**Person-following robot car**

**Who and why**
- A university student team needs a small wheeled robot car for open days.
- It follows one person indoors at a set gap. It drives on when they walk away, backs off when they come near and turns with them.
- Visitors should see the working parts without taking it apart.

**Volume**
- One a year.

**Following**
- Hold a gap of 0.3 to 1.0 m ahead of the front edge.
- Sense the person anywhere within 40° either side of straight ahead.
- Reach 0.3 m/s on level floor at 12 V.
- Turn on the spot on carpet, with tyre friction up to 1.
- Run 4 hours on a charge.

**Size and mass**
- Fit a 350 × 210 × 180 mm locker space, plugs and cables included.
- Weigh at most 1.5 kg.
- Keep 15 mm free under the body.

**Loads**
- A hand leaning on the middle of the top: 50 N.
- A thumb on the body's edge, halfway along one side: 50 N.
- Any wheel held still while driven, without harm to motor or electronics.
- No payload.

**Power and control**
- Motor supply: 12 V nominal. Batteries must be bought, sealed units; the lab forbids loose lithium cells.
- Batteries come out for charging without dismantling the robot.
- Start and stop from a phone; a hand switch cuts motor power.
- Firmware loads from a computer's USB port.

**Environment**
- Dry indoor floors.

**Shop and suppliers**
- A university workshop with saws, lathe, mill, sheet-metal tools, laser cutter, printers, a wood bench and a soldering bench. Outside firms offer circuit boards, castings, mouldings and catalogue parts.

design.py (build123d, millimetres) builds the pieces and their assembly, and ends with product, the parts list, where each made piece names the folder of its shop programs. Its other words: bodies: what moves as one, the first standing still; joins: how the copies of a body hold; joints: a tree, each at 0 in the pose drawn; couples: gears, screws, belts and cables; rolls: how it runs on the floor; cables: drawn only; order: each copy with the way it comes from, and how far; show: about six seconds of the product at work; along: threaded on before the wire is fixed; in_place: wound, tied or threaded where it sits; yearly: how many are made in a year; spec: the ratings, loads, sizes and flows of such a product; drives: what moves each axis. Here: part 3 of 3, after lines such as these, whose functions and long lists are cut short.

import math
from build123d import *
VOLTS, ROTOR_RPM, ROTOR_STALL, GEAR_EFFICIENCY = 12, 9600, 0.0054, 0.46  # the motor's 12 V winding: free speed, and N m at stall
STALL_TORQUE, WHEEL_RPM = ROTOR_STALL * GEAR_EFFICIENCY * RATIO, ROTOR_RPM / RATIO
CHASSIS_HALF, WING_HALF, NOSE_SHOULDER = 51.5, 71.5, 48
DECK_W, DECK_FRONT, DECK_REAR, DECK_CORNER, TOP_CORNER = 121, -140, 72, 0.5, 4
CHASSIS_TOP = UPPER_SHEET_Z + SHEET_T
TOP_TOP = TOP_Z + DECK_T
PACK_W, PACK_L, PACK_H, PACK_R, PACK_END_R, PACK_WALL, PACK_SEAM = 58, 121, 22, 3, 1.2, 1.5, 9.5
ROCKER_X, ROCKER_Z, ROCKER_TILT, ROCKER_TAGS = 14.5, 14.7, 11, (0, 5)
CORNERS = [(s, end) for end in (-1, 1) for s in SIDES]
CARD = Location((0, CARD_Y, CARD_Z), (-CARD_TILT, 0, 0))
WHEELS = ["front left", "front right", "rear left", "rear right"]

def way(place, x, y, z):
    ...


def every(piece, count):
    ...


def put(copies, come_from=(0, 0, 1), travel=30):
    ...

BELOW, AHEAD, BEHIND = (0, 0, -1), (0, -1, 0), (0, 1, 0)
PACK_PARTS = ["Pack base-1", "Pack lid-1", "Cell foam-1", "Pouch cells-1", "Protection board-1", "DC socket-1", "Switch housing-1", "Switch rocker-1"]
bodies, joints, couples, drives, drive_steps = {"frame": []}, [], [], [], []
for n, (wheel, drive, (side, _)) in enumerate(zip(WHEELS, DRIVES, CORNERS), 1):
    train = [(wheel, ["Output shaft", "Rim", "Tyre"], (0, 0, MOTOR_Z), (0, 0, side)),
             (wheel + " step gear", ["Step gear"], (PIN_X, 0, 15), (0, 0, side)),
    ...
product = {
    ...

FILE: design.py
    # Screws and caps that bear on acrylic or on a gearbox are only snugged, to 0.15 N m, and locked with a removable, plastic-safe threadlocker that is no piece here
    "order": [
        {"put": ["Chassis doubler-1"]}, put("Chassis plate-1"), put(every("Chassis screw", 2), BELOW), put(every("Chassis nut", 2)), put("Centre screw-1"), put("Chassis nut-3", BELOW),
        put(every("Deck standoff", 4)), put(every("Nose screw", 2), BELOW), put(every("Standoff screw", 2), BELOW), put(every("Lead clip", 2), BELOW),
        *drive_steps,
        {"put": every("Cable tie", 2), "in_place": "tied"}, put(every("Pack pad", 2)),
        {"group": "middle deck", "steps": [
            {"put": ["Middle deck-1"]}, put(every("Board spacer", 8)), put(every("Spacer screw", 8), BELOW), put(every("Post", 4)), put(every("Post screw", 4), BELOW)]},
        put("@middle deck"), put(every("Deck screw", 4)), put("Choke-1"),
        put(PACK_PARTS, AHEAD, PACK_L + 10), put(["Bank case-1", "Bank board-1", "Bank cells-1"], BEHIND, 140), {"put": ["Pack strap-1", "Bank strap-1"], "in_place": "threaded"},
        put(["DC plug-1", "DC barrel-1"], AHEAD), put("USB A plug-1", BEHIND),
        {"group": "controller", "steps": [
            {"put": ["Controller board-1"]}, put("Card slot-1", BELOW), put("Aerial socket-1", AHEAD), put(["USB socket-1", "Display-1", *every("Radio socket", 2)]),
            put(["Motor header-1", "Motor header pins-1"]), put(["Spare header-1", "Spare header pins-1"]), put("Sensor socket-1"),
            put(["Supply terminal-1", "Supply clamps-1"]), put(["Radio carrier-1", "Radio module-1"])]},
        {"group": "driver", "steps": [
            {"put": ["Driver board-1"]}, put(every("Driver chip", 2)), put(["Supply terminal-2", "Supply clamps-2"]), put(every("Motor socket", 4)),
            put(["Driver header-1", "Driver header pins-1"])]},
        put("@controller", travel=45), put("@driver", travel=45), put(every("Board screw", 8)),
        put("USB mini plug-1", (1, 0, 0)), put("Ferrite-1"), put(["Motor jumper plug-1", "Sensor plug-1", "Driver jumper plug-1", *every("Motor plug", 4)]),
        {"group": "top deck", "steps": [
            {"put": ["Top deck-1"]}, put(every("Card wedge", 2)), put(every("Wedge screw", 4), BELOW), put("Sensor card-1", way(CARD, 0, 0, 1)),
            *[put([f"Ranger {part}-{n}" for part in ("case", "lenses", "board", "socket")], way(CARD, 0, 0, 1)) for n in (1, 2, 3)]]},
        put("@top deck"), put(every("Post cap", 4)), put(every("Ranger plug", 3), way(CARD, 0, 0, 1)),
        *[put([f"Rim-{n}", f"Tyre-{n}"], (side, 0, 0), 35) for n, (side, _) in enumerate(CORNERS, 1)],
    ],
    "show": [
        {"move": {"rocker": 2 * ROCKER_TILT}, "seconds": 0.5},
        {"move": {"roll": 420}, "seconds": 2.5},
        {"move": {"roll": 120}, "seconds": 1.8},
        {"move": {"roll": 300}, "seconds": 1.2},
    ],
    "spec": {
        "grams": 1300,
        "volts": VOLTS,
        "loads": [  # it has no payload: a hand laid on the top deck, a thumb on a side tab, and a stalled wheel
            {"on": "Top deck-1", "newtons": 50, "way": list(BELOW), "at": [0, (DECK_FRONT + DECK_REAR) / 2, TOP_TOP]},
            {"on": "Chassis plate-1", "newtons": 50, "way": list(BELOW), "at": [WING_HALF - 2, 0, CHASSIS_TOP]},
            {"joint": WHEELS[0], "newton_metres": STALL_TORQUE}]},
}
